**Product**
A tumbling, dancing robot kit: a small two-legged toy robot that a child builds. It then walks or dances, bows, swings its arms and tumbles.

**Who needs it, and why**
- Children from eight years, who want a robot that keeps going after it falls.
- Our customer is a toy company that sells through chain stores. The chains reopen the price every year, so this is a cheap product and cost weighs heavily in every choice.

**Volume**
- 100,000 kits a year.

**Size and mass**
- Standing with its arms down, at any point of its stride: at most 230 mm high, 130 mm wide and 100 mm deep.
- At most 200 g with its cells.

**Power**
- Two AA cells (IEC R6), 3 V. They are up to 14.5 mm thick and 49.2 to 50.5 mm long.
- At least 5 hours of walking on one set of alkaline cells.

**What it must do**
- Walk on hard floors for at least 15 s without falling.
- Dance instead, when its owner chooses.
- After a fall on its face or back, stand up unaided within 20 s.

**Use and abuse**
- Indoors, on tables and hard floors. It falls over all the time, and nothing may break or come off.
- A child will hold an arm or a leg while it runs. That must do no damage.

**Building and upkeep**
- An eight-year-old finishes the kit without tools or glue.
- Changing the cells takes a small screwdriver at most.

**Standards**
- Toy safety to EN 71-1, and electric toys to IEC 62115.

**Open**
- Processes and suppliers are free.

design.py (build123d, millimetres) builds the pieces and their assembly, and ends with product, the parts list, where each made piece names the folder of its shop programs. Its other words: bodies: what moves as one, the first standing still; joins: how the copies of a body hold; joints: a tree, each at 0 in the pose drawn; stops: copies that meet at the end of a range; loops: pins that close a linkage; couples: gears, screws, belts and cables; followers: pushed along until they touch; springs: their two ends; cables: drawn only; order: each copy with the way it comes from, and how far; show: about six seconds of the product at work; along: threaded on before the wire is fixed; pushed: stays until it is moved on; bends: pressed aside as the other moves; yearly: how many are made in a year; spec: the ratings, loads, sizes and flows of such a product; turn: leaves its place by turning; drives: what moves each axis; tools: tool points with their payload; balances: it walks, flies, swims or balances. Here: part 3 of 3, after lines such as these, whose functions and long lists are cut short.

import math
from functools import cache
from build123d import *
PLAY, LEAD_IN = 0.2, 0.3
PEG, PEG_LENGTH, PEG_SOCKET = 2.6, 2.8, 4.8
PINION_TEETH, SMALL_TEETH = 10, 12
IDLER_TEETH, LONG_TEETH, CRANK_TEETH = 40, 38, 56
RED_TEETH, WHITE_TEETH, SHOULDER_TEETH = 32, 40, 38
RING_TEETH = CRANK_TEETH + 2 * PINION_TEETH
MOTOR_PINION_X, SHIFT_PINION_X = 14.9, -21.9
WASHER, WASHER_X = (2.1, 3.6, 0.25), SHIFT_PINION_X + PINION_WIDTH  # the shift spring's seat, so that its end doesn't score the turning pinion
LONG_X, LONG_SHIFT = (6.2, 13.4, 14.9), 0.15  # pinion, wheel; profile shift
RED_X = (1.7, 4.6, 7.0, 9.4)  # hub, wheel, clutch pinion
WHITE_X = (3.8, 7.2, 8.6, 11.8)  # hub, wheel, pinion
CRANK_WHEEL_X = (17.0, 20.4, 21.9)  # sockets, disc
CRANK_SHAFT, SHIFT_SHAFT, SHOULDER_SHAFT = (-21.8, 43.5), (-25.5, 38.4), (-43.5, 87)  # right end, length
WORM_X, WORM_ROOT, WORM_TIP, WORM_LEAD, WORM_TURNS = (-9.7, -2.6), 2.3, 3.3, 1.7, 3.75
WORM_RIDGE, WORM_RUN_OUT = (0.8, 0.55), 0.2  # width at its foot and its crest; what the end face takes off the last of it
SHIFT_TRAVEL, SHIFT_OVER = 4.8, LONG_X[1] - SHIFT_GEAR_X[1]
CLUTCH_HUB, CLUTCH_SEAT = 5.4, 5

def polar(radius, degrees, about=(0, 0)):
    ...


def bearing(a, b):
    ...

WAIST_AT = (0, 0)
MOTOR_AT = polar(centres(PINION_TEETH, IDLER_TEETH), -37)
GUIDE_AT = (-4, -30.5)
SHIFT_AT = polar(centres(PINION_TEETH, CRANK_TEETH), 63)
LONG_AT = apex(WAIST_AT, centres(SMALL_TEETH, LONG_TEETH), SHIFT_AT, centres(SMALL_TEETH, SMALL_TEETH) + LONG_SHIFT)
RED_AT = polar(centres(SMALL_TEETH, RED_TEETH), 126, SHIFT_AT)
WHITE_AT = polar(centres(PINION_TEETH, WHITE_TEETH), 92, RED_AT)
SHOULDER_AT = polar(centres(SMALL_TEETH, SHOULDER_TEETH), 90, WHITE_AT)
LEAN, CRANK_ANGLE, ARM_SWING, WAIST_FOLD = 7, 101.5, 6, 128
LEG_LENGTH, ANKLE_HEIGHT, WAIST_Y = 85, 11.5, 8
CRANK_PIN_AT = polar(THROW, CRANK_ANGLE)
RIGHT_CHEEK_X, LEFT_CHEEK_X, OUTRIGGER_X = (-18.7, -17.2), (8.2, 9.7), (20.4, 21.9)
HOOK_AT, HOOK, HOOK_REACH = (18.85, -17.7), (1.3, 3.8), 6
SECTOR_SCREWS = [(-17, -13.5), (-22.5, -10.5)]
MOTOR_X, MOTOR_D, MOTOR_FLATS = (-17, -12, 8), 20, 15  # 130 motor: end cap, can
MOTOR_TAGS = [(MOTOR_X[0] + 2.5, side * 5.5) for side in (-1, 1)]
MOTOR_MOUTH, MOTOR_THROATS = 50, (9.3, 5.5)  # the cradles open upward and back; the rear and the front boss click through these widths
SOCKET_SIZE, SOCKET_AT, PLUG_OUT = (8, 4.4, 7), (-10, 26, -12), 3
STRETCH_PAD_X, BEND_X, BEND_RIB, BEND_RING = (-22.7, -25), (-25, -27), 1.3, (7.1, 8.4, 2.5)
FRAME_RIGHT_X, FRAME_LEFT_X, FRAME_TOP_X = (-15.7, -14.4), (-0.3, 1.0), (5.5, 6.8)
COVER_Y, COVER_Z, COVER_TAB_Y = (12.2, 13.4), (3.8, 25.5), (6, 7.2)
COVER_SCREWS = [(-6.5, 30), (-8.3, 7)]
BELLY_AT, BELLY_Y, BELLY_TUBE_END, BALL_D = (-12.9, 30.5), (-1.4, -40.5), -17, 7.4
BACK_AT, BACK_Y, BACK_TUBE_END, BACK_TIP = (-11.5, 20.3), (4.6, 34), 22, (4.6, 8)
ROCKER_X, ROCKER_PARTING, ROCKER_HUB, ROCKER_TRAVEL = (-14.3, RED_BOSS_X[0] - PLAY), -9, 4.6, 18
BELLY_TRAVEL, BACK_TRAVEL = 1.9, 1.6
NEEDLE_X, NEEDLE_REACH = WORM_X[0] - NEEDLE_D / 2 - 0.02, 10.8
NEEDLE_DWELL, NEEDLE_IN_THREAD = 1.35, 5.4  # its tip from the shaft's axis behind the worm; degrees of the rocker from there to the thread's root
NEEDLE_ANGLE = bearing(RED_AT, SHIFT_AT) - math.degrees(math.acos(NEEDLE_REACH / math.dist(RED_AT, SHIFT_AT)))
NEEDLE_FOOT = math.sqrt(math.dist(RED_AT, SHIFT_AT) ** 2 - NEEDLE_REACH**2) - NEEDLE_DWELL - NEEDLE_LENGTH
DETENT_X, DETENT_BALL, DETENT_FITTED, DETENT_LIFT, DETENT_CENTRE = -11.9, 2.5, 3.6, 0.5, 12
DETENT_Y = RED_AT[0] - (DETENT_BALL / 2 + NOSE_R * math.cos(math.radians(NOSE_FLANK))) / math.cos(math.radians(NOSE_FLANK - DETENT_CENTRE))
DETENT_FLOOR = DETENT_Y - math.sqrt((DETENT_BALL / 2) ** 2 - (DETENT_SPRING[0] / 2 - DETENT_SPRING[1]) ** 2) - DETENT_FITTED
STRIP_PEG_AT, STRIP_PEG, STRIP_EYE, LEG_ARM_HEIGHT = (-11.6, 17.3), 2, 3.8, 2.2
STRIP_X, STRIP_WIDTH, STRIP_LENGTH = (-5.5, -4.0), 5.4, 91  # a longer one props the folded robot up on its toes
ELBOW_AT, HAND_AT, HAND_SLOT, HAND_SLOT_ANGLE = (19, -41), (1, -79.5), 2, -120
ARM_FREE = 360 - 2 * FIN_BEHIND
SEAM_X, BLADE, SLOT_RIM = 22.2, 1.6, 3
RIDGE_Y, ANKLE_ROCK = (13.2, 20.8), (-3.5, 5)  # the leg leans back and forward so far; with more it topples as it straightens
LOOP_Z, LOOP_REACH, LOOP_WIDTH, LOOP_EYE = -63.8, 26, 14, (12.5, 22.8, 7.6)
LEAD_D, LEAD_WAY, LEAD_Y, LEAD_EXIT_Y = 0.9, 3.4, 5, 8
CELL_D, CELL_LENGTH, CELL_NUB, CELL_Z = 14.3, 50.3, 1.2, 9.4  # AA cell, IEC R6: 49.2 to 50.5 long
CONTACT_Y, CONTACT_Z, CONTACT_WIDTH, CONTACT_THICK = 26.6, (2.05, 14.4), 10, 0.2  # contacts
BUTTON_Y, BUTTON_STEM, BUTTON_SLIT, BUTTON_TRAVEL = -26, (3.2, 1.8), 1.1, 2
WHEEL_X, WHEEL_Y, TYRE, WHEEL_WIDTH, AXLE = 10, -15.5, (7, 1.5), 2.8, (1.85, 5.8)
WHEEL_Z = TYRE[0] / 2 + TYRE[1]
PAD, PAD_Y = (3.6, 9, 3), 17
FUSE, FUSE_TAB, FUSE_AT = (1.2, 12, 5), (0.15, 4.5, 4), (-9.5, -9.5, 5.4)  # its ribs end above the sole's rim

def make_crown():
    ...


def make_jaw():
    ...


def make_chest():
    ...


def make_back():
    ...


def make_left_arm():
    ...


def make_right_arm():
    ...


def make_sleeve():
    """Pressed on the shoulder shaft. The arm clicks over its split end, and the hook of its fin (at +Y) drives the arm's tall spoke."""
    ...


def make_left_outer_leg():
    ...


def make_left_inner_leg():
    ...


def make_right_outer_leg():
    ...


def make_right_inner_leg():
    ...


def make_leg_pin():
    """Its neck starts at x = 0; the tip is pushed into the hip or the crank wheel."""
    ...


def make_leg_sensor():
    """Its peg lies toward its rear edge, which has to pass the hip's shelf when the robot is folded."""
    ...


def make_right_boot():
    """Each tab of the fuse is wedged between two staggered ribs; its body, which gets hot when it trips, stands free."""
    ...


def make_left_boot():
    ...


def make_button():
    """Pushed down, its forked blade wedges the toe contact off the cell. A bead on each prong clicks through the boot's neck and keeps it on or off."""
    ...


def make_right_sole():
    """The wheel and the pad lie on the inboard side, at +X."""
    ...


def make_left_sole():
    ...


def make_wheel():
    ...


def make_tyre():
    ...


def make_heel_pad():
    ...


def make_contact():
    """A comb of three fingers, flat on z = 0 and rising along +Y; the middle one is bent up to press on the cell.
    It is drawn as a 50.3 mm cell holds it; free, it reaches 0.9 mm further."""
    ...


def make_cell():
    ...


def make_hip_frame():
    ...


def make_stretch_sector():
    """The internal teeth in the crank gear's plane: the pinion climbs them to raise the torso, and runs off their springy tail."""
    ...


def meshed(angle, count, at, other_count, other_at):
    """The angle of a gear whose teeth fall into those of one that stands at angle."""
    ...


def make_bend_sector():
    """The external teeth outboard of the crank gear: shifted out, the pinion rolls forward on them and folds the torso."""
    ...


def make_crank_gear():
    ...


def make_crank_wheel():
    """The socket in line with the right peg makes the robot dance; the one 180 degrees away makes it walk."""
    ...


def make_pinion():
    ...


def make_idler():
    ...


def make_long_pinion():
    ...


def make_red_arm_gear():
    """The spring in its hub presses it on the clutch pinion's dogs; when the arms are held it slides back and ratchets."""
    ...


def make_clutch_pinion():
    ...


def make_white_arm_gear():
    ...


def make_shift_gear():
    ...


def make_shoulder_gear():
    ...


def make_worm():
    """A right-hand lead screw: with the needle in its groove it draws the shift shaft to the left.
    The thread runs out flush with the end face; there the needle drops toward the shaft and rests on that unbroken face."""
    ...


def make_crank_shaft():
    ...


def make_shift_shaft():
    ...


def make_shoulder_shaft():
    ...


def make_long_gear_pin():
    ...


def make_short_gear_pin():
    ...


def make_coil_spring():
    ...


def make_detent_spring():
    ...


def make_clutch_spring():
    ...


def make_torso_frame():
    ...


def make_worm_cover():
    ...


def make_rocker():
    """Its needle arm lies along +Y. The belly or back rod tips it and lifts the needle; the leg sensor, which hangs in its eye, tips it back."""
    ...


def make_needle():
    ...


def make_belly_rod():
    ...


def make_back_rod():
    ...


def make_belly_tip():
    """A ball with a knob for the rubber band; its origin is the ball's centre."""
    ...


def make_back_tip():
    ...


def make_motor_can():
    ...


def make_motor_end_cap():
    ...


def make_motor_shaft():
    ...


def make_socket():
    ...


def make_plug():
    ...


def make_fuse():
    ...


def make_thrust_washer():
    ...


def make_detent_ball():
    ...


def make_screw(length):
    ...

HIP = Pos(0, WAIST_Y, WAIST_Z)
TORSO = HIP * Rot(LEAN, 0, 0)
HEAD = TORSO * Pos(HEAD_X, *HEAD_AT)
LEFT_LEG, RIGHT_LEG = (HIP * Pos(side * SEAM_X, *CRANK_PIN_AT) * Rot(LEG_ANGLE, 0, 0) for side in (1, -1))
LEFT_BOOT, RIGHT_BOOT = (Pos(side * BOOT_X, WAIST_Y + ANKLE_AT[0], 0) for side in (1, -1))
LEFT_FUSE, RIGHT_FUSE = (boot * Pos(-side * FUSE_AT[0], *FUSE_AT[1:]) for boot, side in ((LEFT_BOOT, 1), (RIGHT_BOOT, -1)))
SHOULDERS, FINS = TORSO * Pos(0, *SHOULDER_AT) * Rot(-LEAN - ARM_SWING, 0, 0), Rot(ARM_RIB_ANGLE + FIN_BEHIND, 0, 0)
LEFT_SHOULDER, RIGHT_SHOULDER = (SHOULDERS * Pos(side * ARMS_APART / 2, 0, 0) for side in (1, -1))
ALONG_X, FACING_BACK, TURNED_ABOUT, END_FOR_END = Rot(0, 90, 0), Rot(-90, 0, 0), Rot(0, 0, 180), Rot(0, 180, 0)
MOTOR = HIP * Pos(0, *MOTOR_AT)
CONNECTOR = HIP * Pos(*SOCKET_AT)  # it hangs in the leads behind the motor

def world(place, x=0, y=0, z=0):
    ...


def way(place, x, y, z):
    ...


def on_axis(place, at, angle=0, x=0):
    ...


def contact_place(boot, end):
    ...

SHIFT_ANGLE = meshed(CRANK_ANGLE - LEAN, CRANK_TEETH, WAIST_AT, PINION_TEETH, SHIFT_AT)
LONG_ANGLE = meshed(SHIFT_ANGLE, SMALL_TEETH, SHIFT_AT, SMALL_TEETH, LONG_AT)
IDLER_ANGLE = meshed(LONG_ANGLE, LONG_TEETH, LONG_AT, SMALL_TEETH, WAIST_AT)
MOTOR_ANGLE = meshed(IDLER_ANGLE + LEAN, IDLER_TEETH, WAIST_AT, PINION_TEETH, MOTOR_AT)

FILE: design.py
RED_ANGLE = meshed(SHIFT_ANGLE, SMALL_TEETH, SHIFT_AT, RED_TEETH, RED_AT)
WHITE_ANGLE = meshed(RED_ANGLE, PINION_TEETH, RED_AT, WHITE_TEETH, WHITE_AT)
SHOULDER_ANGLE = meshed(WHITE_ANGLE, SMALL_TEETH, WHITE_AT, SHOULDER_TEETH, SHOULDER_AT)

# A bow starts with the cranks at TRIP_AT, where the worm's groove lies under the needle, and ends where the worm has drawn the pinion off the bend sector
TRIP_AT, BOW, NEUTRAL, CRANK_RATIO = 1260, 64.4, 2 * 360 / CRANK_TEETH, CRANK_TEETH / PINION_TEETH
THREAD_LEFT = (SHIFT_TRAVEL + NEEDLE_X + (WORM_LEAD - WORM_RIDGE[0]) / 2 - WORM_X[0] + WORM_RUN_OUT) / WORM_LEAD
WORM_ANGLE = NEEDLE_ANGLE - 90 - TRIP_AT * CRANK_RATIO - 360 * THREAD_LEFT

STRIP_TOP = world(TORSO, sum(STRIP_X) / 2, *STRIP_PEG_AT)
LOOP_CENTRE = world(RIGHT_LEG, SEAM_X + sum(STRIP_X) / 2, (STRIP_WIDTH - STRIP_EYE) / 2, LOOP_Z)
STRIP = Pos(0, *STRIP_TOP[1:]) * Rot(bearing(STRIP_TOP[1:], LOOP_CENTRE[1:]) + 90, 0, 0)

if __name__ == "__main__":
    pinion, sleeve, leg_pin, long_pin = make_pinion(), make_sleeve(), make_leg_pin(), make_long_gear_pin()
    wheel, tyre, pad, contact, cell, fuse = make_wheel(), make_tyre(), make_heel_pad(), make_contact(), make_cell(), make_fuse()
    sector_screw, cover_screw = make_screw(8), make_screw(6)
    feet = ((LEFT_BOOT, -WHEEL_X), (RIGHT_BOOT, WHEEL_X))
    assembly = Compound(children=[
        HIP * make_hip_frame(),  # Hip frame-1
        HIP * make_stretch_sector(),  # Stretch sector-1
        HIP * make_bend_sector(),  # Bend sector-1
        *[HIP * Pos(BEND_X[1], *at) * Rot(0, -90, 0) * sector_screw for at in SECTOR_SCREWS],  # Sector screw
        MOTOR * make_motor_can(),  # Motor can-1
        MOTOR * make_motor_end_cap(),  # Motor end cap-1
        MOTOR * make_motor_shaft(),  # Motor shaft-1
        CONNECTOR * make_socket(),  # Socket-1
        CONNECTOR * make_plug(),  # Plug-1
        on_axis(HIP, MOTOR_AT, MOTOR_ANGLE, MOTOR_PINION_X) * pinion,  # Pinion-1
        on_axis(TORSO, WAIST_AT, IDLER_ANGLE) * make_idler(),  # Idler-1
        on_axis(HIP, WAIST_AT, CRANK_ANGLE, CRANK_SHAFT[0]) * ALONG_X * make_crank_shaft(),  # Crank shaft-1
        on_axis(HIP, WAIST_AT, CRANK_ANGLE) * make_crank_gear(),  # Crank gear-1
        on_axis(HIP, WAIST_AT, CRANK_ANGLE) * make_crank_wheel(),  # Crank wheel-1
        TORSO * make_torso_frame(),  # Torso frame-1

        TORSO * make_worm_cover(),  # Worm cover-1
        *[TORSO * Pos(x, COVER_TAB_Y[1], z) * FACING_BACK * cover_screw for x, z in COVER_SCREWS],  # Cover screw
        on_axis(TORSO, LONG_AT, LONG_ANGLE) * make_long_pinion(),  # Long pinion-1
        on_axis(TORSO, LONG_AT, x=LONG_X[2] + PLAY) * ALONG_X * make_short_gear_pin(),  # Short gear pin-1
        on_axis(TORSO, SHIFT_AT, x=SHIFT_SHAFT[0]) * ALONG_X * make_shift_shaft(),  # Shift shaft-1
        on_axis(TORSO, SHIFT_AT, SHIFT_ANGLE) * make_shift_gear(),  # Shift gear-1
        on_axis(TORSO, SHIFT_AT, SHIFT_ANGLE, WASHER_X) * END_FOR_END * pinion,  # Pinion-2
        on_axis(TORSO, SHIFT_AT, WORM_ANGLE) * make_worm(),  # Worm-1
        on_axis(TORSO, SHIFT_AT, x=WASHER_X) * ALONG_X * make_thrust_washer(),  # Thrust washer-1
        on_axis(TORSO, SHIFT_AT, x=WASHER_X + WASHER[2]) * ALONG_X * make_coil_spring(),  # Coil spring-1
        on_axis(TORSO, RED_AT, NEEDLE_ANGLE) * make_rocker(),  # Rocker-1
        on_axis(TORSO, RED_AT, NEEDLE_ANGLE) * Pos(NEEDLE_X, NEEDLE_REACH, NEEDLE_FOOT) * make_needle(),  # Needle-1
        TORSO * Pos(DETENT_X, DETENT_Y, RED_AT[1]) * make_detent_ball(),  # Detent ball-1
        TORSO * Pos(DETENT_X, DETENT_FLOOR, RED_AT[1]) * FACING_BACK * make_detent_spring(),  # Detent spring-1
        TORSO * Pos(BELLY_AT[0], 0, BELLY_AT[1]) * make_belly_rod(),  # Belly rod-1
        TORSO * Pos(BELLY_AT[0], BELLY_Y[1] - 3, BELLY_AT[1]) * make_belly_tip(),  # Belly tip-1
        TORSO * Pos(BACK_AT[0], 0, BACK_AT[1]) * make_back_rod(),  # Back rod-1
        TORSO * Pos(BACK_AT[0], BACK_Y[1], BACK_AT[1]) * make_back_tip(),  # Back tip-1
        STRIP * make_leg_sensor(),  # Leg sensor-1
        on_axis(TORSO, RED_AT, RED_ANGLE) * make_red_arm_gear(),  # Red arm gear-1
        on_axis(TORSO, RED_AT, RED_ANGLE) * make_clutch_pinion(),  # Clutch pinion-1
        on_axis(TORSO, RED_AT, x=FRAME_LEFT_X[1]) * ALONG_X * make_clutch_spring(),  # Clutch spring-1
        on_axis(TORSO, WHITE_AT, WHITE_ANGLE) * make_white_arm_gear(),  # White arm gear-1
        *[on_axis(TORSO, at, x=x) * ALONG_X * long_pin for at, x in ((RED_AT, RED_X[3]), (WHITE_AT, WHITE_X[3] + PLAY))],  # Long gear pin
        SHOULDERS * FINS * Pos(SHOULDER_SHAFT[0], 0, 0) * ALONG_X * make_shoulder_shaft(),  # Shoulder shaft-1
        on_axis(TORSO, SHOULDER_AT, SHOULDER_ANGLE) * make_shoulder_gear(),  # Shoulder gear-1
        LEFT_SHOULDER * FINS * sleeve,  # Sleeve-1
        RIGHT_SHOULDER * FINS * END_FOR_END * sleeve,  # Sleeve-2
        LEFT_SHOULDER * make_left_arm(),  # Left arm-1
        RIGHT_SHOULDER * make_right_arm(),  # Right arm-1
        TORSO * make_chest(),  # Chest-1
        TORSO * make_back(),  # Back-1
        HEAD * make_jaw(),  # Jaw-1
        HEAD * make_crown(),  # Crown-1
        LEFT_LEG * make_left_outer_leg(),  # Left outer leg-1
        LEFT_LEG * make_left_inner_leg(),  # Left inner leg-1
        RIGHT_LEG * make_right_outer_leg(),  # Right outer leg-1
        RIGHT_LEG * make_right_inner_leg(),  # Right inner leg-1
        on_axis(HIP, CRANK_PIN_AT, x=CRANK_WHEEL_X[2]) * leg_pin,  # Leg pin-1
        on_axis(HIP, GUIDE_AT, x=OUTRIGGER_X[1]) * leg_pin,  # Leg pin-2
        on_axis(HIP, GUIDE_AT, x=-OUTRIGGER_X[1]) * TURNED_ABOUT * leg_pin,  # Leg pin-3
        LEFT_BOOT * make_left_boot(),  # Left boot-1
        RIGHT_BOOT * make_right_boot(),  # Right boot-1
        LEFT_BOOT * make_left_sole(),  # Left sole-1
        RIGHT_BOOT * make_right_sole(),  # Right sole-1
        LEFT_BOOT * Pos(0, BUTTON_Y, 0) * make_button(),  # Button-1
        *[contact_place(boot, end) * contact for boot, _ in feet for end in (-1, 1)],  # Contact
        *[boot * Pos(0, CELL_LENGTH / 2, CELL_Z) * Rot(90, 0, 0) * cell for boot, _ in feet],  # Cell
        *[boot * Pos(x, WHEEL_Y, WHEEL_Z) * wheel for boot, x in feet],  # Wheel
        *[boot * Pos(x, WHEEL_Y, WHEEL_Z) * ALONG_X * tyre for boot, x in feet],  # Tyre
        *[boot * Pos(x, PAD_Y, 0) * pad for boot, x in feet],  # Heel pad
        *[place * fuse for place in (LEFT_FUSE, RIGHT_FUSE)],  # Fuse
    ])

GREY, RED, WHITE, STEEL = "#505e66 plastic", "#d63a50 plastic", "#f2f2f0 plastic", "nickel"
ACETAL, PIN_STEEL, MOTOR_UNIT, PLUG_UNIT = "acetal (POM)", "cold-heading steel C10C", "brushed DC motor, 130 size, 3 V, 5000 rpm, 0.45 A stalled", "two-pole plug and socket, 2.5 mm pitch, 3 A"
X = LEFT = [1, 0, 0]
RIGHT, UP, DOWN = [-1, 0, 0], [0, 0, 1], [0, 0, -1]
FRONT, REAR, ABOVE = way(TORSO, 0, -1, 0), way(TORSO, 0, 1, 0), way(TORSO, 0, 0, 1)
TRIPPED = {"rocker": -ROCKER_TRAVEL}  # the needle is out of the worm


def made(material, finish, *names, **more):
    return {name: {"folder": name.lower().replace(" ", "_"), "material": material, "finish": finish, **more} for name in names}


def hinge(name, on, moves, at, **more):
    return {"name": name, "type": "hinge", "on": on, "moves": moves, "at": at, "axis": X, **more}


def slide(name, on, moves, at, axis, **more):
    return {"name": name, "type": "slide", "on": on, "moves": moves, "at": at, "axis": axis, **more}


def mesh(follows, drive, ratio, *between):
    return {"follows": follows, "drive": drive, "ratio": ratio, "between": list(between)}


def put(copies, source=None, travel=None):
    step = {"put": [copies] if isinstance(copies, str) else copies}
    return {**step, "from": source, "travel": travel} if source else step


def lead(colour, *points):
    return {"d": LEAD_D, "finish": f"{colour} plastic", "through": list(points)}


def via(body, place, at, heading):
    return [body, world(place, *at), way(place, *Vector(heading).normalized())]


def backwards(points):
    return [[body, at, [-v for v in heading]] for body, at, heading in reversed(points)]


def from_contact(side, end):
    """From the root of a toe (-1) or heel (1) contact, beside the cell, through the boot's crown and out at the top of the calf."""
    boot, leg, out = (LEFT_BOOT, LEFT_LEG, 1) if side == "left" else (RIGHT_BOOT, RIGHT_LEG, -1)
    lane = end * 0.6
    return [
        via(f"{side} foot", boot, (out * 4.3, end * CONTACT_Y, 3), (0, -end, 0)),
        via(f"{side} foot", boot, (out * 9, end * 15, 5.5), (out * 0.2, -end, 0.2)),
        via(f"{side} foot", boot, (out * 9.5, LEAD_Y + lane - 0.5, 12), (0, 0, 1)),
        via(f"{side} foot", boot, (out * 4.5, LEAD_Y + lane, 18.5), (-out, 0, 0.4)),
        via(f"{side} foot", boot, (0, LEAD_Y + lane, 23), (0, 0, 1)),
        via(f"{side} leg", leg, (out * 0.5, 4.4 + lane, -67), (-out * 0.2, 0, 1)),
        via(f"{side} leg", leg, (-out * 1.5, LEAD_EXIT_Y + lane, -54.5), (0, 0.15, 1)),
        via(f"{side} leg", leg, (-out * 4, 12 + lane, -44), (-out * 0.4, 0.6, 0.9)),
    ]


def fuse_tab(side, end):
    place, out = (LEFT_FUSE, 1) if side == "left" else (RIGHT_FUSE, -1)
    return via(f"{side} foot", place, (0, end * (FUSE[1] / 2 + FUSE_TAB[1]), 0), (0, 1, 1) if end > 0 else (out, 1, 0))


def over_hook(lane):
    """Up in front of the hip's hook, over it and down behind it."""
    x = RIGHT_CHEEK_X[0] - 1.3 * (lane + 1)
    approach = via("hip", HIP, (x + 4, HOOK_AT[0] - 4, HOOK_AT[1] - 8), (-1, 0, 0.8))
    return [approach, *(via("hip", HIP, (x, *polar(3.5, angle, HOOK_AT)), (0, *polar(1, angle - 90))) for angle in (180, 90, 0))]


def into_plug(pole):
    end = SOCKET_SIZE[0] + PLUG_OUT
    return [via("hip", CONNECTOR, (5, -1 + pole * 0.6, -12), (1, 0, 0)), via("hip", CONNECTOR, (end + 5.5 + pole, 0, -5), (0, 0, 1)), via("hip", CONNECTOR, (end, 0, pole * 1.25), (-1, 0, 0))]


def to_motor(pole):
    """From the back of the socket to one of the motor's tags."""
    x, z = MOTOR_TAGS[pole > 0]
    return [via("hip", CONNECTOR, (0, 0, pole * 1.25), (-1, 0, 0)), via("hip", MOTOR, (x, MOTOR_FLATS / 2 + 2, z), (0, -1, pole > 0))]


def arms_hanging(cranks, waist=0):
    behind = cranks * CRANK_RATIO * SMALL_TEETH / RED_TEETH * PINION_TEETH / WHITE_TEETH * SMALL_TEETH / SHOULDER_TEETH - 360 - waist
    return {"cranks": cranks, "waist": waist, "left arm": behind, "right arm": behind}


def drawn_in(turned_by, waist):
    return {**arms_hanging(TRIP_AT + turned_by, waist), "shift": turned_by * CRANK_RATIO * WORM_LEAD / 360 - SHIFT_TRAVEL}


def foot_steps(side, k):
    """The wheel, the sole and the boot, and the leg's shells closed round the boot's studs."""
    name, inward, outward = side.lower(), *((RIGHT, LEFT) if k == 1 else (LEFT, RIGHT))
    return [
        {"group": f"{name} wheel", "steps": [put(f"Wheel-{k}"), put(f"Tyre-{k}", inward, 6)]},
        {"group": f"{name} sole", "steps": [put(f"{side} sole-1"), put(f"@{name} wheel", DOWN, 12), put(f"Heel pad-{k}", DOWN, 5)]},
        {"group": f"{name} leg", "steps": [
            put(f"{side} boot-1"), put([f"Contact-{2 * k - 1}", f"Contact-{2 * k}"], DOWN, 15), put(f"Fuse-{k}", DOWN, 10), *([put("Button-1", UP, 12)] if k == 1 else []),
            put(f"{side} inner leg-1", inward, 20), put(f"{side} outer leg-1", outward, 20), put(f"Cell-{k}", DOWN, 18), put(f"@{name} sole", DOWN, 12)]},
    ]


product = {
    "name": "Tumbling robot kit",
    "yearly": 100000,
    "pieces": {
        **made("ABS", GREY, "Crown", "Jaw", "Torso frame", "Worm cover", "Left arm", "Right arm", "Sleeve", "Button",
               "Left outer leg", "Left inner leg", "Right outer leg", "Right inner leg"),
        **made("ABS", WHITE, "Chest", "Back", "Left boot", "Right boot", "Left sole", "Right sole", "Belly tip", "Back tip"),
        **made("ABS", RED, "Hip frame", "Leg pin", "Leg sensor"),
        **made(ACETAL, RED, "Stretch sector", "Bend sector", "Crank gear", "Crank wheel", "Long pinion", "Red arm gear", "Clutch pinion", "Rocker", "Wheel",
               "Belly rod", "Back rod"),
        **made(ACETAL, WHITE, "Pinion", "Idler", "Shift gear", "Worm", "White arm gear", "Shoulder gear"),
        **made(PIN_STEEL, STEEL, "Crank shaft", "Shift shaft", "Long gear pin", "Short gear pin"),
        **made("steel C45", STEEL, "Needle", "Shoulder shaft"),
        **made("spring steel", "steel", "Coil spring", "Detent spring", "Clutch spring"),
        **made("stainless spring steel 301", STEEL, "Contact", flexible=True),
        **made("rubber", "black rubber", "Heel pad"),
        "Motor can": {"bought": MOTOR_UNIT, "material": "steel", "finish": "zinc steel", "grams": 14.5},
        "Motor end cap": {"bought": MOTOR_UNIT, "material": "PA6", "finish": "#eee8d0 plastic", "grams": 1.5},
        "Motor shaft": {"bought": MOTOR_UNIT, "material": "steel", "finish": "steel", "grams": 0.85},
        "Socket": {"bought": PLUG_UNIT, "material": "PA6", "finish": WHITE, "grams": 0.3},
        "Plug": {"bought": PLUG_UNIT, "material": "PA6", "finish": WHITE, "grams": 0.3},
        "Fuse": {"bought": "resettable PTC fuse, strap 21 x 5, holds 0.7 A, trips at 1.5 A", "material": "HDPE", "finish": "#e8d890 plastic", "grams": 0.2},
        "Sector screw": {"bought": "TAPPING 2x8"},
        "Cover screw": {"bought": "TAPPING 2x6"},
        "Detent ball": {"bought": "BALL 2.5"},
        "Thrust washer": {"bought": "nylon thrust washer 2.1 x 3.6 x 0.25", "material": "PA6", "finish": "black plastic", "grams": 0.002},
        "Tyre": {"bought": "ORING 7x1.5"},
        "Cell": {"bought": "CELL AA", "grams": 23},
    },
    "bodies": {
        "right foot": ["Right boot-1", "Right sole-1", "Contact-3", "Contact-4", "Cell-2", "Heel pad-2", "Fuse-2"],
        "hip": ["Hip frame-1", "Stretch sector-1", "Bend sector-1", "Sector screw-1", "Sector screw-2", "Motor can-1", "Motor end cap-1",
                "Socket-1", "Plug-1", "Leg pin-2", "Leg pin-3"],
        "rotor": ["Motor shaft-1", "Pinion-1"],
        "idler": ["Idler-1"],
        "cranks": ["Crank shaft-1", "Crank gear-1", "Crank wheel-1", "Leg pin-1"],
        "torso": ["Torso frame-1", "Worm cover-1", "Cover screw-1", "Cover screw-2", "Short gear pin-1", "Long gear pin-1", "Long gear pin-2",
                  "Coil spring-1", "Detent spring-1", "Clutch spring-1", "Chest-1", "Back-1", "Jaw-1", "Crown-1"],
        "long pinion": ["Long pinion-1"],
        "spring seat": ["Thrust washer-1"],
        "shift shaft": ["Shift shaft-1", "Shift gear-1", "Pinion-2", "Worm-1"],
        "rocker": ["Rocker-1", "Needle-1"],
        "belly sensor": ["Belly rod-1", "Belly tip-1"],
        "back sensor": ["Back rod-1", "Back tip-1"],
        "detent": ["Detent ball-1"],
        "leg sensor": ["Leg sensor-1"],
        "red gear": ["Red arm gear-1", "Clutch pinion-1"],
        "white gear": ["White arm gear-1"],
        "shoulders": ["Shoulder shaft-1", "Shoulder gear-1", "Sleeve-1", "Sleeve-2"],
        "left arm": ["Left arm-1"],
        "right arm": ["Right arm-1"],
        "left leg": ["Left outer leg-1", "Left inner leg-1"],
        "right leg": ["Right outer leg-1", "Right inner leg-1"],
        "left foot": ["Left boot-1", "Left sole-1", "Contact-1", "Contact-2", "Cell-1", "Heel pad-1", "Fuse-1"],
        "button": ["Button-1"],
        "left wheel": ["Wheel-1", "Tyre-1"],
        "right wheel": ["Wheel-2", "Tyre-2"],
    },
    "joints": [
        # With both boots down the ankles rock together; one swings alone only while a boot is off the floor, as in every stride
        hinge("right ankle", "right foot", "right leg", world(RIGHT_BOOT, 0, 0, ANKLE_HEIGHT), range=list(ANKLE_ROCK), lifted=True, holds_by="load"),
        hinge("right leg", "right leg", "cranks", world(RIGHT_LEG, -1)),
        hinge("cranks", "cranks", "hip", world(HIP)),
        hinge("motor", "hip", "rotor", world(MOTOR)),
        hinge("idler", "hip", "idler", world(HIP, 13)),
        # The same motor works the waist, through Pinion-2 and the two sectors
        hinge("waist", "hip", "torso", world(HIP), range=[0, WAIST_FOLD], after={**TRIPPED, "shift": -SHIFT_TRAVEL}),
        hinge("long pinion", "torso", "long pinion", world(TORSO, 8, *LONG_AT)),
        slide("shift", "torso", "spring seat", world(TORSO, -7, *SHIFT_AT), X, range=[-SHIFT_TRAVEL, SHIFT_OVER], after=TRIPPED),
        hinge("shift shaft", "spring seat", "shift shaft", world(TORSO, -7, *SHIFT_AT)),
        hinge("rocker", "torso", "rocker", world(TORSO, -7, *RED_AT), range=[-ROCKER_TRAVEL, 0], holds_by=["Detent ball-1", "Rocker-1"]),
        slide("detent", "torso", "detent", world(TORSO, DETENT_X, DETENT_Y, RED_AT[1]), FRONT, range=[0, DETENT_LIFT]),
        slide("belly sensor", "torso", "belly sensor", world(TORSO, BELLY_AT[0], -10, BELLY_AT[1]), REAR, range=[0, BELLY_TRAVEL], after=TRIPPED, holds_by="load"),
        slide("back sensor", "torso", "back sensor", world(TORSO, BACK_AT[0], 17, BACK_AT[1]), FRONT, range=[0, BACK_TRAVEL], after=TRIPPED, holds_by="load"),
        hinge("leg sensor", "rocker", "leg sensor", STRIP_TOP),
        hinge("red gear", "torso", "red gear", world(TORSO, 5, *RED_AT)),
        hinge("white gear", "torso", "white gear", world(TORSO, 6, *WHITE_AT)),
        hinge("shoulders", "torso", "shoulders", world(TORSO, 0, *SHOULDER_AT)),
        hinge("left arm", "shoulders", "left arm", world(LEFT_SHOULDER, 7), range=[-ARM_FREE, 0], holds_by="load"),
        hinge("right arm", "shoulders", "right arm", world(RIGHT_SHOULDER, -7), range=[-ARM_FREE, 0], holds_by="load"),
        hinge("left leg", "cranks", "left leg", world(LEFT_LEG, 1)),
        hinge("left ankle", "left leg", "left foot", world(LEFT_BOOT, 0, 0, ANKLE_HEIGHT), axis=RIGHT, range=list(ANKLE_ROCK), lifted=True, holds_by="load"),
        hinge("left wheel", "left foot", "left wheel", world(LEFT_BOOT, -WHEEL_X, WHEEL_Y, WHEEL_Z)),
        hinge("right wheel", "right foot", "right wheel", world(RIGHT_BOOT, WHEEL_X, WHEEL_Y, WHEEL_Z)),
        slide("switch", "left foot", "button", world(LEFT_BOOT, 0, BUTTON_Y, 21), DOWN, range=[0, BUTTON_TRAVEL], holds_by=["Button-1", "Left boot-1"]),
    ],
    "loops": [
        {"between": ["left leg", "hip"], "type": "slot", "at": world(HIP, SEAM_X + 1, *GUIDE_AT), "axis": X, "along": way(LEFT_LEG, 0, 0, 1)},
        {"between": ["right leg", "hip"], "type": "slot", "at": world(HIP, -SEAM_X - 1, *GUIDE_AT), "axis": X, "along": way(RIGHT_LEG, 0, 0, 1)},
    ],
    "followers": [
        {"joint": "leg sensor", "between": ["Leg sensor-1", "Right inner leg-1"], "pushed": True},
        {"joint": "detent", "between": ["Detent ball-1", "Rocker-1"], "toward": -1},
    ],
    "couples": [
        # These hold while the robot is upright. Shifted out, Pinion-2 rolls on the bend sector, and the waist folds by 10/56 of its turn;
        # drawn in while folded, it rolls in the stretch sector, and the waist opens by 10/76. The waist's angle then adds to the cranks' and the idler's.
        mesh("shift shaft", "cranks", CRANK_RATIO, "Pinion-2", "Crank gear-1"),
        mesh("long pinion", "shift shaft", -1, "Long pinion-1", "Shift gear-1"),
        mesh("idler", "long pinion", -LONG_TEETH / SMALL_TEETH, "Idler-1", "Long pinion-1"),
        mesh("motor", "idler", -IDLER_TEETH / PINION_TEETH, "Pinion-1", "Idler-1"),
        mesh("red gear", "shift shaft", -SMALL_TEETH / RED_TEETH, "Red arm gear-1", "Shift gear-1"),
        mesh("white gear", "red gear", -PINION_TEETH / WHITE_TEETH, "White arm gear-1", "Clutch pinion-1"),
        mesh("shoulders", "white gear", -SMALL_TEETH / SHOULDER_TEETH, "Shoulder gear-1", "White arm gear-1"),
    ],
    "stops": [
        *[{"joint": f"{side.lower()} ankle", "at": at, "between": [f"{side} outer leg-1", f"{side} boot-1"]} for side in ("Left", "Right") for at in ANKLE_ROCK],
        *[{"joint": f"{side.lower()} arm", "at": at, "between": [f"{side} arm-1", f"Sleeve-{k}"]} for side, k in (("Left", 1), ("Right", 2)) for at in (-ARM_FREE, 0)],
        {"joint": "waist", "at": 0, "between": ["Torso frame-1", "Motor can-1"]},
        {"joint": "waist", "at": WAIST_FOLD, "between": ["Torso frame-1", "Hip frame-1"]},
        {"joint": "shift", "at": SHIFT_OVER, "between": ["Shift gear-1", "Long pinion-1"]},
        {"joint": "shift", "at": -SHIFT_TRAVEL, "between": ["Shift gear-1", "Torso frame-1"]},
        {"joint": "rocker", "at": 0, "between": ["Rocker-1", "Torso frame-1"]},
        {"joint": "rocker", "at": -ROCKER_TRAVEL, "between": ["Rocker-1", "Worm cover-1"]},
        *[{"joint": "switch", "at": at, "between": ["Button-1", "Left boot-1"]} for at in (0, BUTTON_TRAVEL)],
    ],
    "bends": [["Contact-1", "Button-1"]],
    "springs": [
        {"copy": "Coil spring-1", "from": ["torso", world(TORSO, FRAME_RIGHT_X[0], *SHIFT_AT)], "to": ["spring seat", world(TORSO, WASHER_X + WASHER[2], *SHIFT_AT)]},
        {"copy": "Detent spring-1", "from": ["torso", world(TORSO, DETENT_X, DETENT_FLOOR, RED_AT[1])], "to": ["detent", world(TORSO, DETENT_X, DETENT_FLOOR + DETENT_FITTED, RED_AT[1])]},
        {"copy": "Clutch spring-1", "from": ["torso", world(TORSO, FRAME_LEFT_X[1], *RED_AT)], "to": ["red gear", world(TORSO, CLUTCH_SEAT, *RED_AT)]},
    ],
    # The motor runs at 4,700 rpm as it walks, is rated 0.4 mN m and stalls at 1.5 mN m. Four stages make 71 to 1, at the cranks or on the bend sector,
    # and pass three quarters of it; the stretch sector makes 96 to 1. Six stages make 428 to 1 at the shoulders, where the clutch sets the peak.
    "drives": [
        {"joint": "cranks", "by": ["Motor can-1", "Motor shaft-1"], "rated": 0.021, "peak": 0.08, "speed": 400},
    ],
    # One rail: an AA cell in each boot, in series, 3 V; the motor takes 0.12 A, and 0.45 A stalled, which it bears. There is no board, encoder or brake.
    # Left cell's plus, toe contact (the switch, and the only stop), fuse, red lead, plug, motor, plug, black lead, right cell, fuse, yellow lead, left cell's minus.
    # Each fuse guards its own cell against a short between the two leads that cross the ankle.
    "cables": [
        lead("red", from_contact("left", -1)[0], fuse_tab("left", -1)),
        lead("red", fuse_tab("left", 1), *from_contact("left", -1)[2:], *over_hook(0), *into_plug(1)),
        lead("black", *from_contact("right", 1), *over_hook(1), *into_plug(-1)),
        lead("yellow", from_contact("right", -1)[0], fuse_tab("right", -1)),
        lead("yellow", *from_contact("left", 1), *over_hook(2), *backwards([fuse_tab("right", 1), *from_contact("right", -1)[2:]])),
        lead("red", *to_motor(1)),
        lead("black", *to_motor(-1)),
    ],
    "joins": [
        *[[a, b, "press"] for a, b in [
            ("Pinion-1", "Motor shaft-1"), ("Crank gear-1", "Crank shaft-1"), ("Crank wheel-1", "Crank shaft-1"), ("Leg pin-1", "Crank wheel-1"),
            ("Leg pin-2", "Hip frame-1"), ("Leg pin-3", "Hip frame-1"), ("Plug-1", "Socket-1"), ("Stretch sector-1", "Hip frame-1"), ("Bend sector-1", "Hip frame-1"),
            ("Short gear pin-1", "Torso frame-1"), ("Long gear pin-1", "Torso frame-1"), ("Long gear pin-2", "Torso frame-1"),
            ("Shift gear-1", "Shift shaft-1"), ("Pinion-2", "Shift shaft-1"), ("Worm-1", "Shift shaft-1"), ("Needle-1", "Rocker-1"),
            ("Belly tip-1", "Belly rod-1"), ("Back tip-1", "Back rod-1"),
            ("Shoulder gear-1", "Shoulder shaft-1"), ("Sleeve-1", "Shoulder shaft-1"), ("Sleeve-2", "Shoulder shaft-1"),
            ("Chest-1", "Torso frame-1"), ("Back-1", "Torso frame-1"), ("Back-1", "Worm cover-1"),
            ("Left inner leg-1", "Left outer leg-1"), ("Right inner leg-1", "Right outer leg-1"),
            ("Heel pad-1", "Left sole-1"), ("Heel pad-2", "Right sole-1")]],
        # The crown's hinge is a snap; its two pegs are also pressed into the jaw
        *[[a, b, "snap"] for a, b in [
            ("Motor can-1", "Hip frame-1"), ("Motor end cap-1", "Hip frame-1"), ("Jaw-1", "Chest-1"), ("Crown-1", "Jaw-1"),
            ("Left sole-1", "Left boot-1"), ("Right sole-1", "Right boot-1"), ("Tyre-1", "Wheel-1"), ("Tyre-2", "Wheel-2"), ("Wheel-1", "Left sole-1"), ("Wheel-2", "Right sole-1"),
            ("Button-1", "Left boot-1"), ("Left arm-1", "Sleeve-1"), ("Right arm-1", "Sleeve-2"), ("Shoulder shaft-1", "Torso frame-1")]],
    ],
    "order": [
        {"group": "rocker", "steps": [put("Rocker-1"), put("Needle-1", way(TORSO, 0, *polar(1, NEEDLE_ANGLE + 90)), 5)]},
        {"group": "clutch", "steps": [put("Long gear pin-1"), put("Clutch pinion-1", RIGHT, 28), put("Red arm gear-1", RIGHT, 26), put("Clutch spring-1", RIGHT, 24)]},
        {"group": "shift shaft", "steps": [put("Shift shaft-1"), put("Shift gear-1", LEFT, 10)]},
        {"group": "cover", "steps": [put("Worm cover-1"), put("Back rod-1", FRONT, 30), put("Back tip-1", REAR, 6)]},
        {"group": "torso", "steps": [
            put("Torso frame-1"), put("Belly rod-1", REAR, 55), put("Detent spring-1", REAR, 25), put("Detent ball-1", REAR, 22), put("@rocker", REAR, 30),
            put("@clutch", LEFT, 30), put("White arm gear-1", LEFT, 15), put("Long gear pin-2", LEFT, 30),
            put("Worm-1", REAR, 12), put("@shift shaft", LEFT, 42), put("Coil spring-1", RIGHT, 14), put("Thrust washer-1", RIGHT, 10), put("Pinion-2", RIGHT, 10),
            put("Long pinion-1", LEFT, 16), put("Short gear pin-1", LEFT, 22),
            put("@cover", REAR, 15), put(["Cover screw-1", "Cover screw-2"], REAR, 20), put("Belly tip-1", FRONT, 8)]},
        {"group": "motor", "steps": [put(["Motor can-1", "Motor end cap-1", "Motor shaft-1"]), put("Pinion-1", LEFT, 6)]},
        *foot_steps("Left", 1),
        *foot_steps("Right", 2),
        {"group": "arms", "steps": [put("Shoulder shaft-1"), put("Shoulder gear-1", LEFT, 40), put("Sleeve-1", LEFT, 25), put("Sleeve-2", RIGHT, 25),
                                    put("Left arm-1", LEFT, 16), put("Right arm-1", RIGHT, 16)]},
        {"group": "head", "steps": [put("Jaw-1"), put("Crown-1", ABOVE, 12)]},
        put("Hip frame-1"), put("@motor", [0, *polar(1, MOTOR_MOUTH)], 25), put("Socket-1", [0, 1, 0], 10),
        put("@torso", UP, 30), put("Crank shaft-1", RIGHT, 45), put("Idler-1", LEFT, 15), put("Crank gear-1", RIGHT, 12), put("Crank wheel-1", LEFT, 10),
        # The kit comes with both sectors on, and its owner springs the bend sector out to hook the right leg on its peg
        put("Stretch sector-1", RIGHT, 12), put("@right leg", RIGHT, 40), put("Bend sector-1", RIGHT, 10), put(["Sector screw-1", "Sector screw-2"], RIGHT, 12),
        put("Leg pin-3", RIGHT, 12), put("@left leg", LEFT, 30), put(["Leg pin-1", "Leg pin-2"], LEFT, 12),
        {"put": ["Leg sensor-1"], "path": [[PEG_LENGTH + 0.2, 0, 0], way(STRIP, 0, 0, 25)]},
        put("Chest-1", FRONT, 25), {**put("@arms", REAR, 20), "turn": {"at": world(TORSO, 0, WHITE_AT[0] + 2.2, WHITE_AT[1] + 2.6), "axis": X, "angle": -25}}, put("Back-1", REAR, 35), put("@head", ABOVE, 14), put("Plug-1", LEFT, 8),
    ],
    # The motor only ever turns one way. It dances and raises its arms; the belly sensor trips the rocker, and the spring shifts the pinion out.
    # With the rocker set back, it bows on the bend sector while the worm draws the pinion in, straightens on the stretch sector, and dances on.
    "show": [
        {"move": {"cranks": 1080}, "seconds": 2.7, "steady": True},
        {"move": arms_hanging(TRIP_AT), "seconds": 0.5, "steady": True},
        {"move": {"belly sensor": BELLY_TRAVEL, **TRIPPED}, "seconds": 0.2},
        {"move": {"shift": -SHIFT_TRAVEL}, "seconds": 0.1},
        {"move": {"belly sensor": 0, "rocker": -NEEDLE_IN_THREAD}, "seconds": 0.1},
        {"move": {**drawn_in(BOW, BOW), "right ankle": ANKLE_ROCK[0], "left ankle": ANKLE_ROCK[0]}, "seconds": 0.7},
        {"move": drawn_in(BOW + NEUTRAL, BOW), "seconds": 0.1},
        {"move": {**drawn_in(BOW + NEUTRAL + BOW * RING_TEETH / CRANK_TEETH, 0), "right ankle": 0, "left ankle": 0}, "seconds": 0.8},
        {"move": drawn_in(SHIFT_TRAVEL / WORM_LEAD * 360 / CRANK_RATIO, 0), "seconds": 0.1, "steady": True},
        {"move": {"rocker": 0}, "seconds": 0.1},
        {"move": arms_hanging(2160), "seconds": 1.8, "steady": True},
    ],
    # The hands carry nothing; they only lever the robot's own weight off the floor
    "tools": [{"on": f"{side} arm-1", "at": world(place, x, *HAND_AT), "payload_kg": 0} for side, place, x in (("Left", LEFT_SHOULDER, 6), ("Right", RIGHT_SHOULDER, -6))],
    "balances": True,
    "spec": {"size": [110, 90, 200], "grams": 172, "volts": 3},
}
